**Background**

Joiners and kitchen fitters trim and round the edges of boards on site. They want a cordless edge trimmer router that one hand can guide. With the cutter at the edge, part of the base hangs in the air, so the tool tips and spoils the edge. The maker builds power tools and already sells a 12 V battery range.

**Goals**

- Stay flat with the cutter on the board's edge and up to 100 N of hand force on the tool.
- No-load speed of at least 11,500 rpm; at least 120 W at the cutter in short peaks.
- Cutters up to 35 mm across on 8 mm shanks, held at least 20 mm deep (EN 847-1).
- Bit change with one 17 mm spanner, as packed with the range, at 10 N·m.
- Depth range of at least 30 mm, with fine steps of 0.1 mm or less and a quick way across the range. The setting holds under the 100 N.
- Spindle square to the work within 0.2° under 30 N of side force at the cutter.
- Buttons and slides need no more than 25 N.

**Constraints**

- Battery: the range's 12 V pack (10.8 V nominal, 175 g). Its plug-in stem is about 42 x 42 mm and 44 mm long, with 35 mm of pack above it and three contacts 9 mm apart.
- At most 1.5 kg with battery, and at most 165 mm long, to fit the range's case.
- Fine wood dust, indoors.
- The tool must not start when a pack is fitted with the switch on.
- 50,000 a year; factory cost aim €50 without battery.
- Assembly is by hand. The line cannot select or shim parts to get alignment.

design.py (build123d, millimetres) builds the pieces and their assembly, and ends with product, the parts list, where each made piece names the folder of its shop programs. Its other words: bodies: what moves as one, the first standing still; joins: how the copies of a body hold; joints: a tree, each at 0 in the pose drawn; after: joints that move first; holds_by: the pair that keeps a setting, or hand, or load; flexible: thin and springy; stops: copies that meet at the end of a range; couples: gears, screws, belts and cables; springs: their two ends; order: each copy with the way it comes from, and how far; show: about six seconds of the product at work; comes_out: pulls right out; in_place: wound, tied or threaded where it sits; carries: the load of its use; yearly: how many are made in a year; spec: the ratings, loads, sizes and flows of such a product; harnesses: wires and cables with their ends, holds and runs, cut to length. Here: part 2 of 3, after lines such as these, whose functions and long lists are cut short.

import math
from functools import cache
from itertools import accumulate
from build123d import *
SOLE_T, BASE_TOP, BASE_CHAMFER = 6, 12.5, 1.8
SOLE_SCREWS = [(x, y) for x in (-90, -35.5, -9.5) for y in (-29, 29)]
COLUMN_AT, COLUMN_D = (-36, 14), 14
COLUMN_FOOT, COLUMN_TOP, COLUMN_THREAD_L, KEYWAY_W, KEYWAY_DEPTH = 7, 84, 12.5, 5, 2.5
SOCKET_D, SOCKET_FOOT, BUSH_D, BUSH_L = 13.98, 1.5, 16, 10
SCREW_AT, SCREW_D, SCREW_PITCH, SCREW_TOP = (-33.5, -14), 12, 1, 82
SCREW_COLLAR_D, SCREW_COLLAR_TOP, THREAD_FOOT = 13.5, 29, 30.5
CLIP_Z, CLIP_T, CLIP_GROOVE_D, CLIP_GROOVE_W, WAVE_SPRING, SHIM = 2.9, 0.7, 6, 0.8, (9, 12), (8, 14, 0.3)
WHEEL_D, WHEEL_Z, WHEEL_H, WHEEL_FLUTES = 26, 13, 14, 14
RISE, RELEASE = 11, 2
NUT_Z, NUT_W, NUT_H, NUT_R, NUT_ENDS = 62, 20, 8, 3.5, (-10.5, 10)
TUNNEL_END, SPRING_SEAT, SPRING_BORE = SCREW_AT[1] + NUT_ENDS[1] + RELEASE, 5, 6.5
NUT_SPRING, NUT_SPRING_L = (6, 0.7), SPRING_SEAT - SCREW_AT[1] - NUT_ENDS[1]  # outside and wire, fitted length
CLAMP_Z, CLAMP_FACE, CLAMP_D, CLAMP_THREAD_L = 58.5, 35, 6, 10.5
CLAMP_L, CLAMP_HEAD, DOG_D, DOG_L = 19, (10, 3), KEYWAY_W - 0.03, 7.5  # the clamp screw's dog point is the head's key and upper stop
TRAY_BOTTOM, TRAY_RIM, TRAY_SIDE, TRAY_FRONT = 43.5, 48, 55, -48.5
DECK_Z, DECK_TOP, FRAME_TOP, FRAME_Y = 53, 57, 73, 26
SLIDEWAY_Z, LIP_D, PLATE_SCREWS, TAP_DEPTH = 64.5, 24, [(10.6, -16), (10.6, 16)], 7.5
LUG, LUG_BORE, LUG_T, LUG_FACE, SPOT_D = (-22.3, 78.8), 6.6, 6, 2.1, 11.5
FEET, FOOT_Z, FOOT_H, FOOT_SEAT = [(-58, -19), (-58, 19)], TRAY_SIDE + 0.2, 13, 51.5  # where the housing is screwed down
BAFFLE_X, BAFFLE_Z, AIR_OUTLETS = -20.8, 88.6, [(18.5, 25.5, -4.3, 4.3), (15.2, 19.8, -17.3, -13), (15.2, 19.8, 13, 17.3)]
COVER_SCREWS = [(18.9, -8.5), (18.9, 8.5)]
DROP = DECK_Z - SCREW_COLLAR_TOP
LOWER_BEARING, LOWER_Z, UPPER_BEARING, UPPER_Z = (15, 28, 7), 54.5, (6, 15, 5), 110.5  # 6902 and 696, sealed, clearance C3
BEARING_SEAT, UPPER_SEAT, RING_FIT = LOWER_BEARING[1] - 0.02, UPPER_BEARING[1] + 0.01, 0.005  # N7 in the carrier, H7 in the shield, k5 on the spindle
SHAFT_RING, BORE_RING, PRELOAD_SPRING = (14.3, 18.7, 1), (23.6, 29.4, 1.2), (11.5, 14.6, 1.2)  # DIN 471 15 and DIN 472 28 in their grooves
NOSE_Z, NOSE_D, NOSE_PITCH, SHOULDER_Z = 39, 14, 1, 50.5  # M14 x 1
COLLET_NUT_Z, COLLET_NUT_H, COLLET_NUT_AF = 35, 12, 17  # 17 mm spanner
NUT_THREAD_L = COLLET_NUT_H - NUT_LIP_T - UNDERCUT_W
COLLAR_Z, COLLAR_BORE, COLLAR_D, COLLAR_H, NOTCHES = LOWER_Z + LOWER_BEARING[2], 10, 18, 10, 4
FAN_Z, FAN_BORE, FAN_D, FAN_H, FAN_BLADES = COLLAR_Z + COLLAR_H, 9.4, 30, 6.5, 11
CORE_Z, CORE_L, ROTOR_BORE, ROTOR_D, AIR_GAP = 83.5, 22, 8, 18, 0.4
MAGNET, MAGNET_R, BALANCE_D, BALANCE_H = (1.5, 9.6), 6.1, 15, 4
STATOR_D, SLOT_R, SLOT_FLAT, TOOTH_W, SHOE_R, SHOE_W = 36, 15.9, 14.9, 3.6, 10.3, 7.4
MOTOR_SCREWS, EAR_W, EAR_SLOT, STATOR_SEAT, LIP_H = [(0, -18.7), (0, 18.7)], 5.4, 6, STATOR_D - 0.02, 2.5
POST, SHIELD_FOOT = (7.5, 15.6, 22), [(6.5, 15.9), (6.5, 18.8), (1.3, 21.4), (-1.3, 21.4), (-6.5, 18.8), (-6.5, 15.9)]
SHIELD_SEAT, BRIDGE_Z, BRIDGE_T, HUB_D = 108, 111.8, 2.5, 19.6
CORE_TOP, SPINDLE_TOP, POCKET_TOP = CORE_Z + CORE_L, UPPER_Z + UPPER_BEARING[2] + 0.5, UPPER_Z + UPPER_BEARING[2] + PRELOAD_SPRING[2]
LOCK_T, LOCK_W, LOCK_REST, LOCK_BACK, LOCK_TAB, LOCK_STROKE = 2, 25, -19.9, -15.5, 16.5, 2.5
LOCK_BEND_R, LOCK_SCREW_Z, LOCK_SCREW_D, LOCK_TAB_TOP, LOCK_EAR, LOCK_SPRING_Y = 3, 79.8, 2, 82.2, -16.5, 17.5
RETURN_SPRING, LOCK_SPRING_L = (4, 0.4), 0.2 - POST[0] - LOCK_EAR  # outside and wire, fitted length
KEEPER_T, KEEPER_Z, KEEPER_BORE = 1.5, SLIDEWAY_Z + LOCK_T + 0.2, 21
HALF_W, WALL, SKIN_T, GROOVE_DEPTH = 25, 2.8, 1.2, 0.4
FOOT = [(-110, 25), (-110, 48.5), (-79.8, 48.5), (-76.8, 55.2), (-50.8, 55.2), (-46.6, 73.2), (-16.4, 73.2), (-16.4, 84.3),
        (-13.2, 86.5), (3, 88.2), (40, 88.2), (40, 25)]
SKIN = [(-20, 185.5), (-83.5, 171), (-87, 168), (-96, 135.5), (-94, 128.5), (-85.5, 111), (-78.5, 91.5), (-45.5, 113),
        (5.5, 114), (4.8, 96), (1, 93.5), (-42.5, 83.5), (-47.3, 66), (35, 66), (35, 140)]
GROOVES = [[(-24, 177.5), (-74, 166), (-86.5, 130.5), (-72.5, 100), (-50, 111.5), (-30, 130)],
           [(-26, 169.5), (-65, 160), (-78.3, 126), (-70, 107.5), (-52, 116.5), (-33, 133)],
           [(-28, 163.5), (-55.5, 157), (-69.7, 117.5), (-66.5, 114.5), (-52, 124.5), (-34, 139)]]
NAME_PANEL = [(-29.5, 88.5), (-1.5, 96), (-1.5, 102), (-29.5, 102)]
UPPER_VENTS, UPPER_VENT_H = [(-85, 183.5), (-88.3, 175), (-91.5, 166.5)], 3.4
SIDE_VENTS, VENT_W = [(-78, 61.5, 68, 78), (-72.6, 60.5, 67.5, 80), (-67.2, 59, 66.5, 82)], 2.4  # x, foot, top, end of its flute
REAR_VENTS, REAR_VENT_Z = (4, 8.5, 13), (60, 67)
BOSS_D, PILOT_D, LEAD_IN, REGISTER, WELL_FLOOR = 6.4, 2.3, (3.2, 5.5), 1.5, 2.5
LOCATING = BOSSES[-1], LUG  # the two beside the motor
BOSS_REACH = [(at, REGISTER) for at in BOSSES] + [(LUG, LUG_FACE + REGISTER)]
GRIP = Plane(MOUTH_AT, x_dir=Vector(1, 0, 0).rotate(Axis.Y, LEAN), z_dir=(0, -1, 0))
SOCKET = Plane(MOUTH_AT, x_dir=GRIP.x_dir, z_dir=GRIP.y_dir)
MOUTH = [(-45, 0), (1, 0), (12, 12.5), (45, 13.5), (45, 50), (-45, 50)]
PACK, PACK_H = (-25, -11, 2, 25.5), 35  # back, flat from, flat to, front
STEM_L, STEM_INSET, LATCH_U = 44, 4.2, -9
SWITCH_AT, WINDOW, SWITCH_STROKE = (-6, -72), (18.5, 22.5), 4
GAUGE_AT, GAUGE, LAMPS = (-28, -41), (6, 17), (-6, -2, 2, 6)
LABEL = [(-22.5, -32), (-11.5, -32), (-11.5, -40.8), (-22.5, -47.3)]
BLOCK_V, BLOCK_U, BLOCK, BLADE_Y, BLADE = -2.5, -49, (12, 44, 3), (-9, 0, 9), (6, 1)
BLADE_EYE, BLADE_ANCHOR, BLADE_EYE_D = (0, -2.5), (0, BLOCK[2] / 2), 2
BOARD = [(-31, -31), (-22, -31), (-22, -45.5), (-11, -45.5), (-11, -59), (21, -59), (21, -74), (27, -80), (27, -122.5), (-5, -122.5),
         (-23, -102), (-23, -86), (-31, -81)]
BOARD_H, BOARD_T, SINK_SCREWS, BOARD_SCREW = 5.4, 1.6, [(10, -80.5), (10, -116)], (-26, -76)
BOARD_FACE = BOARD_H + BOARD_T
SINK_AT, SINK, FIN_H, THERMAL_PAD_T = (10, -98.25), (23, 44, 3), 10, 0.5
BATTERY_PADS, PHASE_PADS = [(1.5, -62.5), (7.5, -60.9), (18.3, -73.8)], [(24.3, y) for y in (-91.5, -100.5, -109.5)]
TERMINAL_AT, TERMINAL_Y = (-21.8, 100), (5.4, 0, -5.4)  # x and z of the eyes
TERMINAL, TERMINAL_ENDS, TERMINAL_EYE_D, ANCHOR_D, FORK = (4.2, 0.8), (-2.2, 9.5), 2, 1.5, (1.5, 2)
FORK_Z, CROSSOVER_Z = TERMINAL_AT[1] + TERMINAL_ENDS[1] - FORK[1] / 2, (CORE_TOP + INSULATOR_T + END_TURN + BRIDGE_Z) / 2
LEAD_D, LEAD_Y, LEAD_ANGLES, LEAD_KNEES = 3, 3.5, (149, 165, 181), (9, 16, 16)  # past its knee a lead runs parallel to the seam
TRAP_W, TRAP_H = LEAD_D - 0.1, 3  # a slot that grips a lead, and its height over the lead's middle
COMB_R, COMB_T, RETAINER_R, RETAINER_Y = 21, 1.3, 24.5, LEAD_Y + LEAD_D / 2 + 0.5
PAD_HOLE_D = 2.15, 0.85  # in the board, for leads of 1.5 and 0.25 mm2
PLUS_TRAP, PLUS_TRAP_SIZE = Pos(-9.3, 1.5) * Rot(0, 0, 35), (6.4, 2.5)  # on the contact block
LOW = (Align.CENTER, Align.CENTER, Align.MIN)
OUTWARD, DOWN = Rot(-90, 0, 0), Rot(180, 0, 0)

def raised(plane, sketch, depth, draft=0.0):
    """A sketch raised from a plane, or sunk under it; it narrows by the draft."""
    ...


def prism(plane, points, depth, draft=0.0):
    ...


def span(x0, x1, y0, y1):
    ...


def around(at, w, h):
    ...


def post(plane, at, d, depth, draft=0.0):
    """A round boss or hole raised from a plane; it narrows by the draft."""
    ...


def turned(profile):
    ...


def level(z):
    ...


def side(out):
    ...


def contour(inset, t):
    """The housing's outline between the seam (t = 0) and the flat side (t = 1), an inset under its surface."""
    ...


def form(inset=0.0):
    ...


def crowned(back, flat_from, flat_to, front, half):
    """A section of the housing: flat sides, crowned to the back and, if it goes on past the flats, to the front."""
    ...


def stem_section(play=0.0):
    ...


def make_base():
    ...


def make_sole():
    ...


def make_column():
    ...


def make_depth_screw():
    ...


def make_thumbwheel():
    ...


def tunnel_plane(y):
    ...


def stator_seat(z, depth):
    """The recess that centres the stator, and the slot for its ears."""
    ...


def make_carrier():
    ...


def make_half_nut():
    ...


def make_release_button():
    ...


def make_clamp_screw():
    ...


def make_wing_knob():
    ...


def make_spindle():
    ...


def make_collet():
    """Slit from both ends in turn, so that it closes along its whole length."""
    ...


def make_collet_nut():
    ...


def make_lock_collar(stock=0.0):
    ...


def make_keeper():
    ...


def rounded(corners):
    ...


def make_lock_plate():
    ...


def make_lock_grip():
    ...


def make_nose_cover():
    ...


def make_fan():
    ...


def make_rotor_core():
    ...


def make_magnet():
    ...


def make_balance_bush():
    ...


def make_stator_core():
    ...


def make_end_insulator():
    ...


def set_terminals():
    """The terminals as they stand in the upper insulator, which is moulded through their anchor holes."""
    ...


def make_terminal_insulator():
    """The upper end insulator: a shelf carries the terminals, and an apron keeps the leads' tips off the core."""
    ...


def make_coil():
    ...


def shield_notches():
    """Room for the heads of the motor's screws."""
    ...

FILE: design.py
@cache
def shield_casting():
    bridge, foot = level(BRIDGE_Z), CORE_TOP - LIP_H
    with BuildPart() as p:
        add(post(bridge, (0, 0), HUB_D, POCKET_TOP + 1.6 - BRIDGE_Z, 2))
        chamfer(p.edges().group_by(Axis.Z)[-1], 1)
        add(post(bridge, (0, 0), HUB_D, UPPER_Z - 0.5 - BRIDGE_Z, 3))
        add(prism(bridge, SHIELD_FOOT[1:5] + [(-x, -y) for x, y in SHIELD_FOOT[1:5]], BRIDGE_T, 15))
        add([prism(bridge, [(way * x, way * y) for x, y in SHIELD_FOOT], foot - BRIDGE_Z, 1.5) for way in (-1, 1)])
        add([*shield_notches(), post(level(foot), (0, 0), STATOR_D + 1, LIP_H - 0.4, 30)], mode=Mode.SUBTRACT)
        add([post(level(UPPER_Z - 0.5), (0, 0), UPPER_BEARING[1] + more, depth, draft) for more, depth, draft in ((0.6, 1.2, 30), (-0.5, POCKET_TOP + 0.1 - UPPER_Z, 2))], mode=Mode.SUBTRACT)
    return p.part


def make_end_shield():
    """It centres on the stator, which centres on the carrier's posts, and holds the upper bearing."""
    with BuildPart() as p:
        add(shield_casting())
        add([*stator_seat(CORE_TOP, -LIP_H), post(level(POCKET_TOP), (0, 0), UPPER_SEAT, CORE_TOP - POCKET_TOP)], mode=Mode.SUBTRACT)
        add([post(level(SHIELD_SEAT), at, 3.3, CORE_TOP - SHIELD_SEAT) for at in MOTOR_SCREWS], mode=Mode.SUBTRACT)
    return p.part


def rib(plane, points, start=0.0):
    """A rib that stands in the housing, from its wall to a height over the seam; it widens toward the wall."""
    with BuildSketch(mode=Mode.PRIVATE) as s:
        Polygon(*points, align=None)
        offset(amount=(HALF_W - start) * math.tan(math.radians(0.6)), kind=Kind.INTERSECTION)
    return raised(plane.offset(HALF_W), s.sketch, start - HALF_W, 0.6)


def boss(plane, at, d, start):
    return post(plane.offset(HALF_W), at, d + 2 * (HALF_W - start) * math.tan(math.radians(0.6)), start - HALF_W, 0.6)


@cache
def rim_cuts():
    return [prism(side(HALF_W + 0.5), FOOT, -HALF_W - 1, 1), prism(GRIP.offset(HALF_W + 0.5), MOUTH, -HALF_W - 1, 1)]


@cache
def rear_vents():
    """The three slots in the back, and the side core that carries them."""
    middle, height = sum(REAR_VENT_Z) / 2, REAR_VENT_Z[1] - REAR_VENT_Z[0]
    slots = [prism(Plane.YZ.offset(-92), around((-y, middle), VENT_W, height), 11, 1) for y in REAR_VENTS]
    return prism(Plane.YZ.offset(-92), span(-16, 0, middle - 6, middle + 6), -40) + slots


@cache
def openings(near):
    """Vents, and the switch's window or the screws' wells."""
    out = side(HALF_W + 0.5)
    cuts = [prism(out, span(x - 20, x, z - UPPER_VENT_H / 2 - 0.4, z + UPPER_VENT_H / 2 + 0.4), 2.5 - HALF_W, 2) for x, z in UPPER_VENTS]
    cuts += [prism(out, span(x - VENT_W / 2, x + VENT_W / 2, foot, top), -6.5, 3) for x, foot, top, _ in SIDE_VENTS]
    if near:
        return cuts + [prism(GRIP.offset(HALF_W + 0.5), around(SWITCH_AT, WINDOW[0] + 0.3, WINDOW[1] + 0.3), -4.5, 3)]
    return cuts + [boss(Plane.XZ, at, 6, reach + WELL_FLOOR) for at, reach in BOSS_REACH]


@cache
def seats():
    """The baffle, which stands clear of the motor; ribs that guide the battery and hold its contact block."""
    with BuildPart(mode=Mode.PRIVATE) as p:
        add(rib(Plane.XZ, span(BAFFLE_X - 0.6, 25, BAFFLE_Z, BAFFLE_Z + 1.5)))
        add([post(level(CORE_Z), (0, 0), STATOR_D + 1, CORE_L), prism(level(CORE_Z), around((0, 0), EAR_W + 1.2, 2 * HALF_W + 2), CORE_L)], mode=Mode.SUBTRACT)
        add(rib(Plane.XZ, span(BAFFLE_X - 0.6, BAFFLE_X + 0.6, FRAME_TOP + 0.5, BAFFLE_Z + 0.8), LUG_T / 2) - post(side(0), LUG, BOSS_D + 1, HALF_W + 1))
        stem = Solid.extrude((SOCKET * stem_section(0.2)).face(), SOCKET.z_dir * -STEM_L)
        for back, u in ((-30, LATCH_U + 0.35), (-21.3, -STEM_L + 10)):
            ramp = Solid.make_loft([(SOCKET.offset(u + rise) * stem_section(play)).wire() for rise, play in ((0.5, 0), (3.6, 1.4))], ruled=True)
            add(rib(GRIP, span(back, 30, u, u + 3)) - stem - ramp)
        pocket = (BLOCK_V, BLOCK_U + BLOCK[2] / 2)
        add(rib(GRIP, around(pocket, BLOCK[0] + 3.3, BLOCK[2] + 3.3), 16) - prism(GRIP.offset(15), around(pocket, BLOCK[0] + 0.3, BLOCK[2] + 0.3), 11, 0.6))
    return p.part


def across_lead(angle, r):
    """The plane across a motor lead, at a distance from its terminal; it faces the board, and its y is the product's."""
    return Plane((TERMINAL_AT[0], LEAD_Y, TERMINAL_AT[1])).rotated((0, 90 - angle, 0)).offset(r)


def lead_rib(r, start):
    """A rib of three facets, each square to one of the motor's leads."""
    first, middle, last = LEAD_ANGLES
    angles = first - 10, (first + middle) / 2, (middle + last) / 2, last + 10
    corners = [across_lead(angle, r + way * COMB_T / 2).origin for way in (1, -1) for angle in angles[::way]]
    return rib(Plane.XZ, [(c.X, c.Z) for c in corners], start)


def lead_slot(plane):
    """A slot with a round floor and a lead-in, for a lead along the plane's z; it opens toward y."""
    w = TRAP_W / 2
    half = [(w - 0.05, -LEAD_D / 2, w - 0.2), (w + 0.05, TRAP_H - 1, 1), (w + 1, TRAP_H + 0.5, 0)]
    return raised(plane.offset(-2), rounded(half + [(-x, y, r) for x, y, r in half[::-1]]), 4)


def lead_comb():
    """The motor's leads are pressed into its slots, and a rib of the far half keeps them there."""
    return lead_rib(COMB_R, -LEAD_Y - TRAP_H) - [lead_slot(across_lead(angle, COMB_R)) for angle in LEAD_ANGLES]


def seam_lap(outer, inner, depth):
    """A strip of the seam, at the back and beside the battery, between two insets."""
    with BuildPart(mode=Mode.PRIVATE) as p:
        extrude(Face(contour(outer, 0)) - Face(contour(inner, 0)), amount=abs(depth), dir=(0, -math.copysign(1, depth), 0))
        add(prism(side(-5), [(-120, 52), (-60, 52), (-60, 188), (-10, 188), (-10, 212), (-120, 212)], 10), mode=Mode.INTERSECT)
    return p.part


@cache
def gauge_recess(play):
    back, front = GAUGE_AT[0] - (GAUGE[0] + play) / 2, GAUGE_AT[0] + (GAUGE[0] + play) / 2
    section = [(back + 4, -14), (front, -14), (front, -26), (back - 4, -26), (back - 4, -22.5)]
    return prism(SOCKET.offset(GAUGE_AT[1] - (GAUGE[1] + play) / 2), section, GAUGE[1] + play)


def lamp_places():
    return [(GAUGE_AT[0], GAUGE_AT[1] + u) for u in LAMPS]


def screw_boss(at, reach, near):
    """The near boss registers in the far one. At the lug, their shoulders clamp the carrier between them."""
    if not near:
        register = post(side(0), at, BOSS_D + (0.2 if at in LOCATING else 0.6), reach + (0.2 if at == LUG else 0))
        return boss(Plane.XZ, at, BOSS_D + 2.8, reach - REGISTER) - register - post(side(0), at, 3.4, 10)
    solid = boss(Plane.XZ, at, BOSS_D, -reach)
    if at == LUG:
        solid += boss(Plane.XZ, at, BOSS_D + 2.2, LUG_FACE)
    return solid - post(side(-reach), at, *LEAD_IN, 0.6) - post(side(LEAD_IN[1] - reach), at, PILOT_D, HALF_W, 0.55)


def foot_core():
    """The side core that forms the underside of the housing's foot and its screw hole."""
    x, y = FEET[0]
    return prism(level(FOOT_Z), span(x - 4, x + 4, WALL - HALF_W + 0.1, y + 4), -40) + post(level(FOOT_Z), FEET[0], PILOT_D + 0.15, FOOT_H + 0.5, 0.55)


@cache
def shell(near):
    """One half of the housing with its skin, lying on the near side."""
    bosses = [screw_boss(at, reach, near) for at, reach in BOSS_REACH]
    (x, y), under = FEET[1], prism(level(FOOT_Z), around(FEET[0], 20, 20), -5)
    bosses += [rib(Plane.XZ, span(x - 3, x + 3, FOOT_Z - 1, FOOT_Z + FOOT_H), y - 3.2) - under - foot_core()]
    if near:
        bosses += [rib(GRIP, around((SWITCH_AT[0] + way * (WINDOW[0] / 2 + 2), SWITCH_AT[1] + 4), 1.2, 16), 19.5) for way in (-1, 1)]  # the slider's rails
        bosses += [boss(GRIP, at, BOSS_D, BOARD_FACE) - post(GRIP.offset(BOARD_FACE), at, PILOT_D, HALF_W, 0.55) for at in (*SINK_SCREWS, BOARD_SCREW)]
    trap = lead_comb() if near else lead_rib(RETAINER_R, RETAINER_Y)
    with BuildPart(mode=Mode.PRIVATE) as room:
        add(form(WALL))
        add([seats(), trap, *bosses], mode=Mode.SUBTRACT)
    with BuildPart(mode=Mode.PRIVATE) as p:
        add(form())
        add(rim_cuts(), mode=Mode.SUBTRACT)
        add(room.part, mode=Mode.SUBTRACT)
        add([*openings(near), rear_vents()], mode=Mode.SUBTRACT)
        for x, _, top, end in SIDE_VENTS:
            add(prism(Plane.YZ.offset(x - 0.9), [(-HALF_W + 1.2, top - 1), (-HALF_W - 0.1, end), (-HALF_W - 0.1, top - 1)], 1.8), mode=Mode.SUBTRACT)
        add(prism(side(HALF_W - 0.3), NAME_PANEL, 1), mode=Mode.SUBTRACT)
        if near:
            add([b & prism(side(-10), span(-120, 30, 40, 220), 10) for b in (trap, *bosses[:len(BOSS_REACH)])])
            add(seam_lap(1.5, WALL - 0.1, -1.1))
            add(gauge_recess(0.2) - form(SKIN_T), mode=Mode.SUBTRACT)
            add(prism(GRIP.offset(10), LABEL, 20) - form(GROOVE_DEPTH), mode=Mode.SUBTRACT)
            add([boss(GRIP, at, 2.25, BOARD_FACE + 2) for at in lamp_places()], mode=Mode.SUBTRACT)
        else:
            add(seam_lap(1.4, WALL + 0.6, 1.2), mode=Mode.SUBTRACT)
    return p.part


@cache
def skin_room():
    return raised(side(0), rounded([(*corner, 1.5) for corner in SKIN]), HALF_W + 1) - form(SKIN_T)


@cache
def grooves():
    with BuildPart(mode=Mode.PRIVATE) as p:
        with BuildSketch(side(-1)):
            for points in GROOVES:
                with BuildLine():
                    FilletPolyline(*points, radius=2.5)
                    offset(amount=0.4)
                make_face()
        extrude(amount=HALF_W + 2)
        add(form(GROOVE_DEPTH), mode=Mode.SUBTRACT)
    return p.part


def on_side(part, near):
    return part if near else part.mirror(Plane.XZ)


def make_housing(near):
    with BuildPart() as p:
        add(shell(near))
        add(skin_room(), mode=Mode.SUBTRACT)
    return on_side(p.part, near)


def make_skin(near):
    with BuildPart() as p:
        add(form())
        add(skin_room(), mode=Mode.INTERSECT)
        add([*rim_cuts(), *openings(near), grooves()], mode=Mode.SUBTRACT)
    return on_side(p.part, near)


def make_gauge_lens():
    with BuildPart() as p:
        add(gauge_recess(0) & form())
        add(form(SKIN_T), mode=Mode.SUBTRACT)
        add([boss(GRIP, at, 1.9, BOARD_FACE + 2) & form(GROOVE_DEPTH) for at in lamp_places()])
    return p.part


def make_switch_slider():
    """Its origin lies in the wall's inner face."""
    w, half = WINDOW[0] - 0.6, (WINDOW[1] - SWITCH_STROKE) / 2 - 0.1
    scoop = [(-half, -0.2), (-half + 0.1, 4.6), (-half + 1.8, 4.8), (-half + 4.5, 2.2), (half - 4, 2), (half - 1.8, 4.2), (half - 0.1, 4.2), (half, -0.2)]
    with BuildPart() as p:
        add(prism(level(-1.7), span(-w / 2 - 1.2, w / 2 + 1.2, -half - 5.5, half + 5.5), 1.5, 1))
        add(prism(Plane.YZ.offset(-w), scoop, 2 * w) & prism(level(-0.2), around((0, 0), w, 30), 6, 1))
        add([prism(level(2), around((0, u), w - 6, 1.6), 0.7, 25) for u in (-2.5, 0.3, 3.1)])
        add(prism(level(-1.7), around((0, 0), w - 3.6, 2 * half - 3.6), 1.9, 2), mode=Mode.SUBTRACT)
        add([prism(level(0.2), around((0, u), 7, 1.9), -8.2, 0.6) for u in (-2.5, 2.5)])  # fork
        add(prism(level(-8), around((0, 0), 12, 4.8), 1.6, 35), mode=Mode.SUBTRACT)  # its lead-in
    return p.part


def across_plus_lead():
    return Plane(PLUS_TRAP * Pos(0, 0, BLADE_EYE[1]) * OUTWARD)


def make_contact_block():
    """A fork on its arm holds the plus lead clear of the board's edge, the middle blade and the battery."""
    arm, (w, t) = Plane(PLUS_TRAP), PLUS_TRAP_SIZE
    with BuildPart() as p:
        add(prism(Plane.XY, around((0, 0), *BLOCK[:2]), BLOCK[2], 1))
        add([prism(arm, span(-w / 2, w, -t / 2, t / 2), BLOCK[2], 1), prism(arm, around((0, 0), w, t), BLADE_EYE[1] - TRAP_H, 1)])
        add(lead_slot(across_plus_lead()), mode=Mode.SUBTRACT)
        add(set_blades(), mode=Mode.SUBTRACT)
    return p.part


def blade_outline():
    w = BLADE[0] / 2
    return [(-w, 13, 2), (-w, 0, 0), (-w - 1, 0, 0), (-w - 1, -5, 1), (w + 1, -5, 1), (w + 1, 0, 0), (w, 0, 0), (w, 13, 2)]


def make_blade():
    with BuildPart() as p:
        add(rounded(blade_outline()))
        extrude(amount=BLADE[1])
        with Locations(BLADE_EYE, BLADE_ANCHOR):
            Hole(BLADE_EYE_D / 2)
    return p.part


def set_blades():
    """The blades as they stand in their block, which is moulded through their anchor holes."""
    blade = make_blade()
    return [Pos(0, y + BLADE[1] / 2) * Rot(90, 0, 0) * blade for y in BLADE_Y]


def make_board():
    with BuildPart() as p:
        add(rounded([(*corner, 1) for corner in BOARD]))
        extrude(amount=BOARD_T)
        with Locations(*SINK_SCREWS, BOARD_SCREW):
            Hole(1.6)
        with Locations(*BATTERY_PADS[::2], *PHASE_PADS):
            Hole(PAD_HOLE_D[0] / 2)
        with Locations(BATTERY_PADS[1]):
            Hole(PAD_HOLE_D[1] / 2)
    return p.part


def sink_section():
    w, t = SINK[0] / 2, SINK[2]
    fins = [(x + dx, z) for x in (-w, -w + 3.3, -w + 6.6, w - 7.8, w - 4.5, w - 1.2) for dx, z in ((0, t), (0, t + FIN_H), (1.2, t + FIN_H), (1.2, t))]
    return [(w, 0), (-w, 0), *fins[1:-1]]


def make_heat_sink():
    with BuildPart() as p:
        add(prism(side(-SINK[1] / 2), sink_section(), SINK[1]))
        with Locations([(0, u - SINK_AT[1]) for _, u in SINK_SCREWS]):
            Hole(1.7)
    return p.part


def make_thermal_pad():
    with BuildPart() as p:
        Box(*SINK[:2], THERMAL_PAD_T, align=LOW)
        with Locations([(0, u - SINK_AT[1]) for _, u in SINK_SCREWS]):
            Hole(1.7)
    return p.part


# Bought parts
def make_battery():
    arm = HALF_W - STEM_INSET
    with BuildPart() as p:
        add([crowned(*PACK, HALF_W - 0.3), level(PACK_H) * crowned(PACK[0] + 2.5, PACK[1] + 4, *PACK[2:], HALF_W - 1.3)])
        loft(ruled=True)
        fillet(p.edges().group_by(Axis.Z)[-1], 3)
        add(prism(side(-30), [(v, u + 0.5) for v, u in MOUTH], 60), mode=Mode.INTERSECT)
        with BuildSketch(level(-STEM_L)):
            add(stem_section())
        extrude(amount=STEM_L + 20)
        chamfer(p.edges().group_by(Axis.Z)[0], 1.5)
        for way in (-1, 1):
            add(prism(Plane.XY, span(-13.5, -12, way * 21.5, way * 26), 22), mode=Mode.SUBTRACT)
            add([prism(level(u), span(-9, 0.5 + u / 2, way * 23, way * (HALF_W + 0.3)), 1.2) for u in (3, 6, 9, 12)])
            add(prism(level(LATCH_U - 4), span(-10, 2, way * (arm - 3), way * (arm + 1)), 4 - LATCH_U), mode=Mode.SUBTRACT)  # latch
            hook = [(arm - 1.2, 1), (arm, 1), (arm, LATCH_U), (arm + 1, LATCH_U), (arm, LATCH_U - 3), (arm - 1.2, LATCH_U - 3)]
            add(prism(Plane.YZ.offset(-9), [(way * y, u) for y, u in hook], 10))
        with Locations([(BLOCK_V, y, -STEM_L) for y in BLADE_Y]):
            Box(BLADE[0] + 1, BLADE[1], 9, align=LOW, mode=Mode.SUBTRACT)
    return p.part


def make_switch_body():
    with BuildPart() as p:
        Box(7, 15, 7, align=LOW)
        add(prism(level(4), around((0, 0), 3.2, 3 + SWITCH_STROKE), 3), mode=Mode.SUBTRACT)
    return p.part


def make_switch_knob():
    with BuildPart() as p:
        Box(3, 3, 8, align=LOW)
    return p.part


def make_ring(bore, d, length):
    with BuildPart() as p:
        Cylinder(d / 2, length, align=LOW)
        Hole(bore / 2)
    return p.part


def make_bearing_rings(bore, d, width):
    race = bore + 0.32 * (d - bore)
    balls = Pos(0, 0, width / 3)
    return (make_ring(bore, race, width) + balls * make_ring(bore + 1, race + 0.6, width / 3),
            make_ring(race + 0.1, d, width) - balls * make_ring(bore + 1, race + 0.7, width / 3))


def make_pan_screw(d, length, head_d, head_h):
    with BuildPart() as p:
        Cylinder(head_d / 2, head_h, align=LOW)
        fillet(p.edges().group_by(Axis.Z)[-1], head_h / 2)
        add(post(Plane.XY, (0, 0), d, -length))
        with Locations((0, 0, head_h)), PolarLocations(0, 2, angular_range=180):
            Box(d, 0.7, head_h, mode=Mode.SUBTRACT)
    return p.part


def make_countersunk_screw(d, length, key):
    with BuildPart() as p:
        add(turned([(0, 0), (1.12 * d, 0), (d / 2, -0.62 * d), (d / 2, -length), (0, -length)]))
        with BuildSketch():
            RegularPolygon(key / 2, 6, major_radius=False)
        extrude(amount=-0.4 * d, mode=Mode.SUBTRACT)
    return p.part


def make_motor_screw():
    with BuildPart() as p:
        add([post(Plane.XY, (0, 0), 5.5, 3), post(Plane.XY, (0, 0), 3, -30)])
        with BuildSketch(level(3)):
            RegularPolygon(1.25, 6, major_radius=False)
        extrude(amount=-1.5, mode=Mode.SUBTRACT)
    return p.part


def make_clip(bore, d, thickness, gap):
    with BuildPart() as p:
        add(make_ring(bore, d, thickness))
        add(prism(Plane.XY, span(0, d, -gap / 2, gap / 2), thickness), mode=Mode.SUBTRACT)
    return p.part


def make_nut_spring():
    return make_ring(NUT_SPRING[0] - 2 * NUT_SPRING[1], NUT_SPRING[0], NUT_SPRING_L)


def make_lock_spring():
    return make_ring(RETURN_SPRING[0] - 2 * RETURN_SPRING[1], RETURN_SPRING[0], LOCK_SPRING_L)


def in_grip(v, u, out):
    return GRIP.location * Pos(v, u, out)


CLAMP_AT = Pos(COLUMN_AT[0], COLUMN_AT[1] + COLUMN_D / 2 - KEYWAY_DEPTH + CLAMP_L, CLAMP_Z) * OUTWARD
BLOCK_AT = SOCKET.location * Pos(BLOCK_V, 0, BLOCK_U)
KNOB_U = SWITCH_AT[1] + SWITCH_STROKE / 2
SINK_H = BOARD_H - THERMAL_PAD_T

if __name__ == "__main__":
    lower_inner, lower_outer = make_bearing_rings(*LOWER_BEARING)
    upper_inner, upper_outer = make_bearing_rings(*UPPER_BEARING)
    housing_screw, short_screw = make_pan_screw(2.9, 16, 5.5, 2.4), make_pan_screw(2.9, 13, 5.5, 2.4)
    plate_screw, bush = make_pan_screw(3, 8, 5.6, 2.4), make_ring(COLUMN_D + 0.04, BUSH_D, BUSH_L)
    coil, magnet, blade, balance_bush = make_coil(), make_magnet(), make_blade(), make_balance_bush()
    sole_screw, motor_screw, shim, lock_spring = make_countersunk_screw(4, 12, 2.5), make_motor_screw(), make_ring(*SHIM), make_lock_spring()
    assembly = Compound(children=[
        Pos() * make_base(),  # Base-1
        Pos() * make_sole(),  # Sole-1
        *[Pos(*at, 0.32) * DOWN * sole_screw for at in SOLE_SCREWS],  # Sole screw, thread lock
        Pos(*COLUMN_AT, COLUMN_FOOT) * make_column(),  # Column-1
        Pos(*COLUMN_AT, SOCKET_FOOT + 0.08) * DOWN * make_countersunk_screw(6, 16, 4),  # Column screw, thread lock-1
        Pos(*SCREW_AT) * make_depth_screw(),  # Depth screw-1
        Pos(*SCREW_AT, WHEEL_Z) * make_thumbwheel(),  # Thumbwheel-1
        *[Pos(*SCREW_AT, z) * shim for z in (SOLE_T - SHIM[2], CLIP_Z + CLIP_T)],  # Shim
        Pos(*SCREW_AT, CLIP_Z + CLIP_T + SHIM[2]) * make_ring(*WAVE_SPRING, SOLE_T - CLIP_Z - CLIP_T - 2 * SHIM[2]),  # Wave spring-1
        Pos(*SCREW_AT, CLIP_Z) * make_clip(CLIP_GROOVE_D, 12, CLIP_T, 5.2),  # E-clip-1
        Pos() * make_carrier(),  # Carrier-1
        *[Pos(*COLUMN_AT, z) * bush for z in (TRAY_BOTTOM, FRAME_TOP - BUSH_L)],  # Guide bush
        Pos(*SCREW_AT, NUT_Z) * make_half_nut(),  # Half nut-1
        tunnel_plane(SPRING_SEAT).location * make_nut_spring(),  # Nut spring-1
        tunnel_plane(SCREW_AT[1] + NUT_ENDS[0]).location * make_release_button(),  # Release button-1
        CLAMP_AT * make_clamp_screw(),  # Clamp screw-1
        CLAMP_AT * make_wing_knob(),  # Wing knob-1
        Pos(0, 0, LOWER_Z) * lower_inner,  # Lower bearing inner ring-1
        Pos(0, 0, LOWER_Z) * lower_outer,  # Lower bearing outer ring-1
        Pos(0, 0, COLLAR_Z) * make_clip(*BORE_RING, 6),  # Bore circlip-1
        Pos(0, 0, LOWER_Z - SHAFT_RING[2] - 0.05) * make_clip(*SHAFT_RING, 2),  # Spindle circlip-1
        Pos(0, 0, KEEPER_Z) * make_keeper(),  # Keeper-1
        *[Pos(*at, KEEPER_Z + KEEPER_T) * plate_screw for at in PLATE_SCREWS],  # Keeper screw, thread lock
        Pos() * make_spindle(),  # Spindle-1
        Pos() * make_collet(),  # Collet-1
        Pos(0, 0, COLLET_NUT_Z) * make_collet_nut(),  # Collet nut-1
        Pos(0, 0, COLLAR_Z) * make_lock_collar(),  # Lock collar-1
        Pos(0, 0, SLIDEWAY_Z) * make_lock_plate(),  # Lock plate-1
        *[Pos(LOCK_EAR, y, SLIDEWAY_Z + LOCK_T / 2) * Rot(0, 90, 0) * lock_spring for y in (-LOCK_SPRING_Y, LOCK_SPRING_Y)],  # Lock spring
        Pos() * make_lock_grip(),  # Lock grip-1
        Pos(LOCK_TAB + LOCK_T + 3, 0, LOCK_SCREW_Z) * Rot(0, 90, 0) * make_pan_screw(LOCK_SCREW_D, 5, 4, 1.6),  # Lock grip screw, thread lock-1
        Pos(0, 0, FAN_Z) * make_fan(),  # Fan-1
        Pos(0, 0, CORE_Z) * make_rotor_core(),  # Rotor core-1
        *[Rot(0, 0, 90 * k) * Pos(MAGNET_R, 0, CORE_Z + 0.2) * magnet for k in range(4)],  # Magnet
        *[Pos(0, 0, z) * balance_bush for z in (CORE_Z - BALANCE_H, CORE_TOP)],  # Balance bush
        Pos(0, 0, UPPER_Z) * upper_inner,  # Upper bearing inner ring-1
        Pos(0, 0, UPPER_Z) * upper_outer,  # Upper bearing outer ring-1
        Pos(0, 0, CORE_Z) * make_stator_core(),  # Stator core-1
        Pos(0, 0, CORE_Z) * DOWN * make_end_insulator(),  # End insulator-1
        Pos() * make_terminal_insulator(),  # Terminal insulator-1
        *set_terminals(),  # Motor terminal
        *[Pos(0, 0, CORE_Z + CORE_L / 2) * Rot(0, 0, 120 + 60 * k) * Rot(90, 0, 0) * coil for k in range(6)],  # Coil
        Pos(0, 0, UPPER_Z + UPPER_BEARING[2]) * make_ring(*PRELOAD_SPRING),  # Bearing spring-1
        Pos() * make_end_shield(),  # End shield-1
        *[Pos(*at, SHIELD_SEAT) * motor_screw for at in MOTOR_SCREWS],  # Motor screw, thread lock
        Pos() * make_housing(True),  # Near housing-1
        Pos() * make_skin(True),  # Near skin-1
        Pos() * make_housing(False),  # Far housing-1
        Pos() * make_skin(False),  # Far skin-1
        *[Pos(x, reach + WELL_FLOOR, z) * OUTWARD * housing_screw for (x, z), reach in BOSS_REACH],  # Housing screw
        *[Pos(*at, FOOT_SEAT) * DOWN * housing_screw for at in FEET],  # Housing screw
        Pos() * make_nose_cover(),  # Nose cover-1
        *[Pos(*at, DECK_Z) * DOWN * short_screw for at in COVER_SCREWS],  # Short screw
        Pos() * make_gauge_lens(),  # Gauge lens-1
        in_grip(SWITCH_AT[0], KNOB_U, HALF_W - WALL) * make_switch_slider(),  # Switch slider-1
        in_grip(*SWITCH_AT, BOARD_FACE) * make_switch_body(),  # Switch body-1
        in_grip(SWITCH_AT[0], KNOB_U, BOARD_FACE + 4) * make_switch_knob(),  # Switch knob-1
        in_grip(0, 0, BOARD_H) * make_board(),  # Controller board-1
        in_grip(*SINK_AT, SINK_H) * make_thermal_pad(),  # Thermal pad-1
        in_grip(*SINK_AT, SINK_H) * DOWN * make_heat_sink(),  # Heat sink-1
        *[in_grip(*at, SINK_H - SINK[2]) * DOWN * housing_screw for at in SINK_SCREWS],  # Housing screw
        in_grip(*BOARD_SCREW, BOARD_H) * DOWN * short_screw,  # Short screw-3
        BLOCK_AT * make_contact_block(),  # Contact block-1
        *[in_grip(BLOCK_V, BLOCK_U, y - BLADE[1] / 2) * blade for y in BLADE_Y],  # Contact blade
        SOCKET.location * make_battery(),  # Battery-1
    ])


def copies(name, first, last):
    return [f"{name}-{k}" for k in range(first, last + 1)]


def made(name, material, finish, **words):
    return {name: {"folder": name.lower().replace(" ", "_"), "material": material, "finish": finish, **words}}


def put(names, way, travel):
    return {"put": [names] if isinstance(names, str) else names, "from": list(way), "travel": travel}


def thread(male, d, pitch, start, end):
    return {"male": male, "d": d, "pitch": pitch, "from": start, "to": end}


def at_grip(v, u, out):
    return list(GRIP.from_local_coords((v, u, out)))


def on_stator(angle, r, z=CROSSOVER_Z):
    return list(Vector(r, 0, z).rotate(Axis.Z, angle))


def over_coils(first, last, r):
    return [on_stator(first + (last - first) * k / 6, r) for k in range(7)]

def coil_ends(k, r, out=None):
    """The start of coil k and the finish of the one before, where they leave their slot."""
    angle = 60 * (k - 1)
    return {"on": f"Coil-{k}", "by": "lead", "at": on_stator(angle, r, CORE_TOP + 2), "out": out or on_stator(angle, 1, 0.2),
            "row": on_stator(angle + 90, 1, 0), "pitch": 3}


def terminal_fork(k):
    return {"on": f"Motor terminal-{k + 1}", "by": "weld", "at": [TERMINAL_AT[0] + TERMINAL[1], TERMINAL_Y[k], FORK_Z], "out": AHEAD}


def varnished(k, r):
    """The winding's varnish holds a crossover down on coil k, clear of the end shield's bridge."""
    return {"by": "glue", "on": f"Coil-{k}", "at": on_stator(60 * k - 30, r), "along": BEHIND}


def trapped(copy, plane, after):
    return {"by": copy, "at": list(plane.origin), "along": list(plane.z_dir), "after": after}


def lead_knee(k):
    return across_lead(LEAD_ANGLES[k], LEAD_KNEES[k]).origin


def terminal_eye(k):
    """A lead is hooked through the terminal's eye, and leaves toward its knee."""
    eye = Vector(TERMINAL_AT[0], TERMINAL_Y[k], TERMINAL_AT[1])
    return {"on": f"Motor terminal-{k + 1}", "by": "solder", "at": list(eye), "out": list((lead_knee(k) - eye).normalized()), "after": "@near half"}


def motor_run(k, ref, to_comb, to_eye):
    return {"via": [ref, to_comb, at_grip(*PHASE_PADS[k], -LEAD_Y), f"comb {PHASES[k]}", to_eye, list(lead_knee(k)), PHASES[k]], "dressed": True}


def blade_eye(k, v, u):
    """A lead is hooked through the eye of blade k, and leaves aslant, past the next blade."""
    return {"on": f"Contact blade-{k}", "by": "solder", "at": at_grip(BLOCK_V, BLOCK_U + BLADE_EYE[1], BLADE_Y[k - 1] - BLADE[1] / 2),
            "out": list(GRIP.x_dir * v + GRIP.y_dir * u + FAR), "after": "@contacts"}


def pads(*refs):
    """The leads come through the board from its back, and are soldered to its masked pads before it goes into the housing."""
    return {ref: {"board": "Controller board-1", "ref": ref, "out": FAR} for ref in refs}


UP, BELOW, NEAR, FAR, AHEAD, BEHIND, ALONG_GRIP = (0, 0, 1), (0, 0, -1), (0, -1, 0), (0, 1, 0), (1, 0, 0), (-1, 0, 0), list(GRIP.y_dir)
BLUE, RED, BLACK, NYLON = "#14608f plastic", "#d21e1e plastic", "black plastic", "PA6-GF30"
SPINDLE = ["Spindle-1", "Lock collar-1", "Fan-1", "Rotor core-1", *copies("Magnet", 1, 4), *copies("Balance bush", 1, 2),
           "Lower bearing inner ring-1", "Upper bearing inner ring-1", "Spindle circlip-1"]
WOUND = ["End insulator-1", "Terminal insulator-1", *copies("Coil", 1, 6)]
HEAD = ["Carrier-1", *copies("Guide bush", 1, 2), "Nut spring-1", *copies("Lock spring", 1, 2), "Lower bearing outer ring-1", "Upper bearing outer ring-1",
        "Bore circlip-1", "Keeper-1", *copies("Keeper screw, thread lock", 1, 2), "Stator core-1", *WOUND, *copies("Motor terminal", 1, 3),
        "Bearing spring-1", "End shield-1", *copies("Motor screw, thread lock", 1, 2),
        "Near housing-1", "Near skin-1", "Far housing-1", "Far skin-1", *copies("Housing screw", 1, 10), "Nose cover-1", *copies("Short screw", 1, 3),
        "Gauge lens-1", "Switch body-1", "Controller board-1", "Thermal pad-1", "Heat sink-1", "Contact block-1", *copies("Contact blade", 1, 3), "Battery-1"]
PHASES = "UVW"
SWITCH = "sealed slide switch SPDT 30 V 1 A with a detent of 6 N, 4 mm stroke"

product = {
    "name": "Cordless edge trimmer router, 12 V",
    "yearly": 50000,
    "pieces": {
        **made("Base", "aluminium A380", "aluminium"),
        **made("Sole", NYLON, BLACK),
        **made("Column", "alloy steel 42CrMo4", "polished steel"),
        **made("Depth screw", "cold-heading steel C10C", "zinc steel", threads=[thread(True, SCREW_D, SCREW_PITCH, [0, 0, THREAD_FOOT], [0, 0, SCREW_TOP])]),
        **made("Thumbwheel", "PA6", BLACK),
        **made("Carrier", "aluminium A380", "aluminium"),
        **made("Half nut", "brass C360", "brass", threads=[thread(False, SCREW_D, SCREW_PITCH, [0, 0, -NUT_H / 2], [0, 0, NUT_H / 2])]),
        **made("Nut spring", "spring steel", "steel"),
        **made("Release button", NYLON, BLACK),
        **made("Clamp screw", "bolt steel 23MnB4", "blackened steel", threads=[thread(True, CLAMP_D, 1, [0, 0, DOG_L - CLAMP_L], [0, 0, -1.5])]),
        **made("Wing knob", NYLON, BLACK),
        **made("Keeper", "steel DC01", "zinc steel"),
        **made("Spindle", "alloy steel 42CrMo4", "steel", threads=[thread(True, NOSE_D, NOSE_PITCH, [0, 0, NOSE_Z], [0, 0, SHOULDER_Z - 2])]),
        **made("Collet", "alloy steel 42CrMo4", "blackened steel"),
        **made("Collet nut", "bolt steel 23MnB4", "blackened steel", threads=[thread(False, NOSE_D, NOSE_PITCH, [0, 0, COLLET_NUT_H - NUT_THREAD_L], [0, 0, COLLET_NUT_H])]),
        **made("Lock collar", "alloy steel 42CrMo4", "steel"),
        **made("Lock plate", "steel C45", "blackened steel"),  # it runs in dry-film lubricant
        **made("Lock spring", "spring steel", "steel"),
        **made("Lock grip", NYLON, RED),
        **made("Fan", NYLON, BLACK),
        **made("Rotor core", "electrical steel M270-35A", "steel"),
        **made("Magnet", "magnet NdFeB", "nickel"),
        **made("Balance bush", "brass C360", "brass"),
        **made("Stator core", "electrical steel M270-35A", "steel"),
        **made("End insulator", "PA6-GF30 V0", "white plastic"),
        **made("Terminal insulator", "PA6-GF30 V0", "white plastic"),
        **made("Motor terminal", "copper ETP", "tin"),
        **made("Coil", "copper winding", "copper"),
        **made("End shield", "aluminium A380", "aluminium"),
        **made("Near housing", NYLON, BLUE),
        **made("Far housing", NYLON, BLUE),
        **made("Near skin", "TPE", "#2e2e2e rubber"),
        **made("Far skin", "TPE", "#2e2e2e rubber"),
        **made("Nose cover", NYLON, BLUE),
        **made("Gauge lens", "PC", "#15324a plastic"),  # tinted, and clear to the lamps
        **made("Switch slider", "acetal (POM)", RED),
        **made("Controller board", "FR4", "green"),
        **made("Thermal pad", "silicone", "grey rubber"),  # a filled grade that conducts heat
        **made("Heat sink", "aluminium 6063-T6", "aluminium"),
        **made("Contact block", "PA6-GF30 V0", BLACK),
        **made("Contact blade", "brass C260", "tin"),
        "Sole screw, thread lock": {"bought": "ISO10642 M4x12"},
        "Column screw, thread lock": {"bought": "ISO10642 M6x16"},
        "Shim": {"bought": "shim washer DIN 988 8 x 14 x 0.3", "material": "spring steel", "finish": "steel", "grams": 0.25},
        "Wave spring": {"bought": "wave spring, crest to crest, 9 x 12, free height 4.3, 20 N at 1.5", "material": "spring steel", "finish": "steel", "grams": 0.2},
        "E-clip": {"bought": "DIN6799 6"},
        "Guide bush": {"bought": "wrapped plain bush 14 x 16 x 10", "material": "phosphor bronze", "finish": "bronze", "grams": 4},
        "Bore circlip": {"bought": "circlip DIN 472 28 x 1.2", "material": "spring steel", "finish": "blackened steel", "grams": 1.8, "flexible": True},
        "Spindle circlip": {"bought": "circlip DIN 471 15 x 1", "material": "spring steel", "finish": "blackened steel", "grams": 0.7, "flexible": True},
        "Bearing spring": {"bought": "wave spring for a 15 mm bearing, free height 2.4, 15 N at 1.2", "material": "spring steel", "finish": "steel", "grams": 0.1},
        "Motor screw, thread lock": {"bought": "ISO4762 M3x30"},
        "Keeper screw, thread lock": {"bought": "ISO7045 M3x8"},
        "Lock grip screw, thread lock": {"bought": "ISO7045 M2x5"},
        "Housing screw": {"bought": "TAPPING 2.9x16"},
        "Short screw": {"bought": "TAPPING 2.9x13"},
        "Lower bearing inner ring": {"bought": "BEARING 6902"},
        "Lower bearing outer ring": {"bought": "BEARING 6902"},
        "Upper bearing inner ring": {"bought": "BEARING 696"},
        "Upper bearing outer ring": {"bought": "BEARING 696"},
        "Switch body": {"bought": SWITCH, "material": "PA6", "finish": BLACK, "grams": 2},
        "Switch knob": {"bought": SWITCH, "material": "acetal (POM)", "finish": BLACK, "grams": 0.2},
        "Battery": {"bought": "battery pack 12 V 2 Ah, lithium-ion, with protection, thermistor and spring latches", "material": "PC-ABS",
                    "finish": "#58585a plastic", "grams": 175},
    },
    "bodies": {
        "base": ["Base-1"],
        "wheel": ["Depth screw-1", "Thumbwheel-1", "E-clip-1", "Shim-2", "Wave spring-1"],
        "head": HEAD,
        "spindle": SPINDLE,
        "collet": ["Collet nut-1", "Collet-1"],  # the nut turns on the collet and only carries it along
        "release": ["Half nut-1", "Release button-1"],
        "clamp": ["Clamp screw-1", "Wing knob-1"],
        "lock": ["Lock plate-1", "Lock grip-1", "Lock grip screw, thread lock-1"],
        "slider": ["Switch slider-1", "Switch knob-1"],
    },
    "joins": [
        ["Column-1", "Base-1", "press"], ["Thumbwheel-1", "Depth screw-1", "overmould"],
        ["E-clip-1", "Depth screw-1", "snap"], ["Release button-1", "Half nut-1", "glue"], ["Wing knob-1", "Clamp screw-1", "overmould"],
        *[[name, "Carrier-1", "press"] for name in ("Guide bush-1", "Guide bush-2", "Lower bearing outer ring-1")],
        *[[name, "Spindle-1", "press"] for name in ("Lower bearing inner ring-1", "Upper bearing inner ring-1", "Lock collar-1", "Fan-1", "Rotor core-1", *copies("Balance bush", 1, 2))],
        ["Collet-1", "Collet nut-1", "snap"], ["Bore circlip-1", "Carrier-1", "snap"], ["Spindle circlip-1", "Spindle-1", "snap"],
        *[[name, "Rotor core-1", "glue"] for name in copies("Magnet", 1, 4)],
        *[[name, "Stator core-1", "glue"] for name in WOUND],  # wound tight and varnished
        *[["Terminal insulator-1", name, "overmould"] for name in copies("Motor terminal", 1, 3)],
        ["Near skin-1", "Near housing-1", "overmould"], ["Far skin-1", "Far housing-1", "overmould"], ["Gauge lens-1", "Near housing-1", "glue"],
        ["Switch body-1", "Controller board-1", "solder"],
        *[["Contact block-1", name, "overmould"] for name in copies("Contact blade", 1, 3)],
        ["Battery-1", "Near housing-1", "snap"], ["Battery-1", "Far housing-1", "snap"],  # it pulls out when its latches are squeezed
    ],
    "joints": [
        {"name": "wheel", "type": "hinge", "on": "base", "moves": "wheel", "at": [*SCREW_AT, BASE_TOP], "axis": UP,
         "range": [-360 * RISE / SCREW_PITCH, 360 * DROP / SCREW_PITCH], "after": {"clamp": 180}, "holds_by": ["Wave spring-1", "Shim-1"]},
        {"name": "depth", "type": "slide", "on": "base", "moves": "head", "at": [*COLUMN_AT, CLAMP_Z], "axis": UP, "range": [-DROP, RISE],
         "after": {"clamp": 180}, "holds_by": ["Clamp screw-1", "Column-1"]},
        {"name": "clamp", "type": "screw", "on": "head", "moves": "clamp", "at": [COLUMN_AT[0], CLAMP_FACE, CLAMP_Z], "axis": FAR, "pitch": 1,
         "range": [0, 3600], "comes_out": True},
        {"name": "release", "type": "slide", "on": "head", "moves": "release", "at": [*SCREW_AT, NUT_Z], "axis": FAR, "range": [0, RELEASE]},
        {"name": "spindle", "type": "hinge", "on": "head", "moves": "spindle", "at": [0, 0, LOWER_Z], "axis": BELOW},
        {"name": "collet", "type": "screw", "on": "spindle", "moves": "collet", "at": [0, 0, NOSE_Z], "axis": BELOW, "pitch": NOSE_PITCH,
         "range": [0, 360 * (COLLET_NUT_Z + COLLET_NUT_H - NOSE_Z) / NOSE_PITCH], "comes_out": True},  # past 0 the nut shuts the collet on a shank
        {"name": "lock", "type": "slide", "on": "head", "moves": "lock", "at": [0, 0, SLIDEWAY_Z], "axis": AHEAD, "range": [0, LOCK_STROKE]},  # only when a notch faces the tooth
        {"name": "switch", "type": "slide", "on": "head", "moves": "slider", "at": at_grip(*SWITCH_AT, HALF_W), "axis": list(-GRIP.y_dir),
         "range": [0, SWITCH_STROKE], "holds_by": ["Switch knob-1", "Switch body-1"]},
    ],
    # While the release is pressed the half nut is clear of the screw, and the head slides freely
    "couples": [{"follows": "depth", "drive": "wheel", "ratio": -SCREW_PITCH / 360, "between": ["Half nut-1", "Depth screw-1"]}],
    "stops": [
        {"joint": "depth", "at": RISE, "between": ["Clamp screw-1", "Column-1"]},
        {"joint": "depth", "at": -DROP, "between": ["Carrier-1", "Depth screw-1"]},
        {"joint": "release", "at": RELEASE, "between": ["Half nut-1", "Carrier-1"]},
        *[{"joint": "lock", "at": end, "between": ["Lock plate-1", "Carrier-1"]} for end in (0, LOCK_STROKE)],
        {"joint": "switch", "at": SWITCH_STROKE, "between": ["Switch knob-1", "Switch body-1"]},  # the window's end, just beyond, takes the finger's force
    ],
    "springs": [
        {"copy": "Nut spring-1", "from": ["head", [SCREW_AT[0], SPRING_SEAT, NUT_Z]], "to": ["release", [SCREW_AT[0], SPRING_SEAT - NUT_SPRING_L, NUT_Z]]},
        *[{"copy": name, "from": ["lock", [LOCK_EAR, y, SLIDEWAY_Z + LOCK_T / 2]], "to": ["head", [LOCK_EAR + LOCK_SPRING_L, y, SLIDEWAY_Z + LOCK_T / 2]]}
          for name, y in zip(copies("Lock spring", 1, 2), (-LOCK_SPRING_Y, LOCK_SPRING_Y))],
    ],
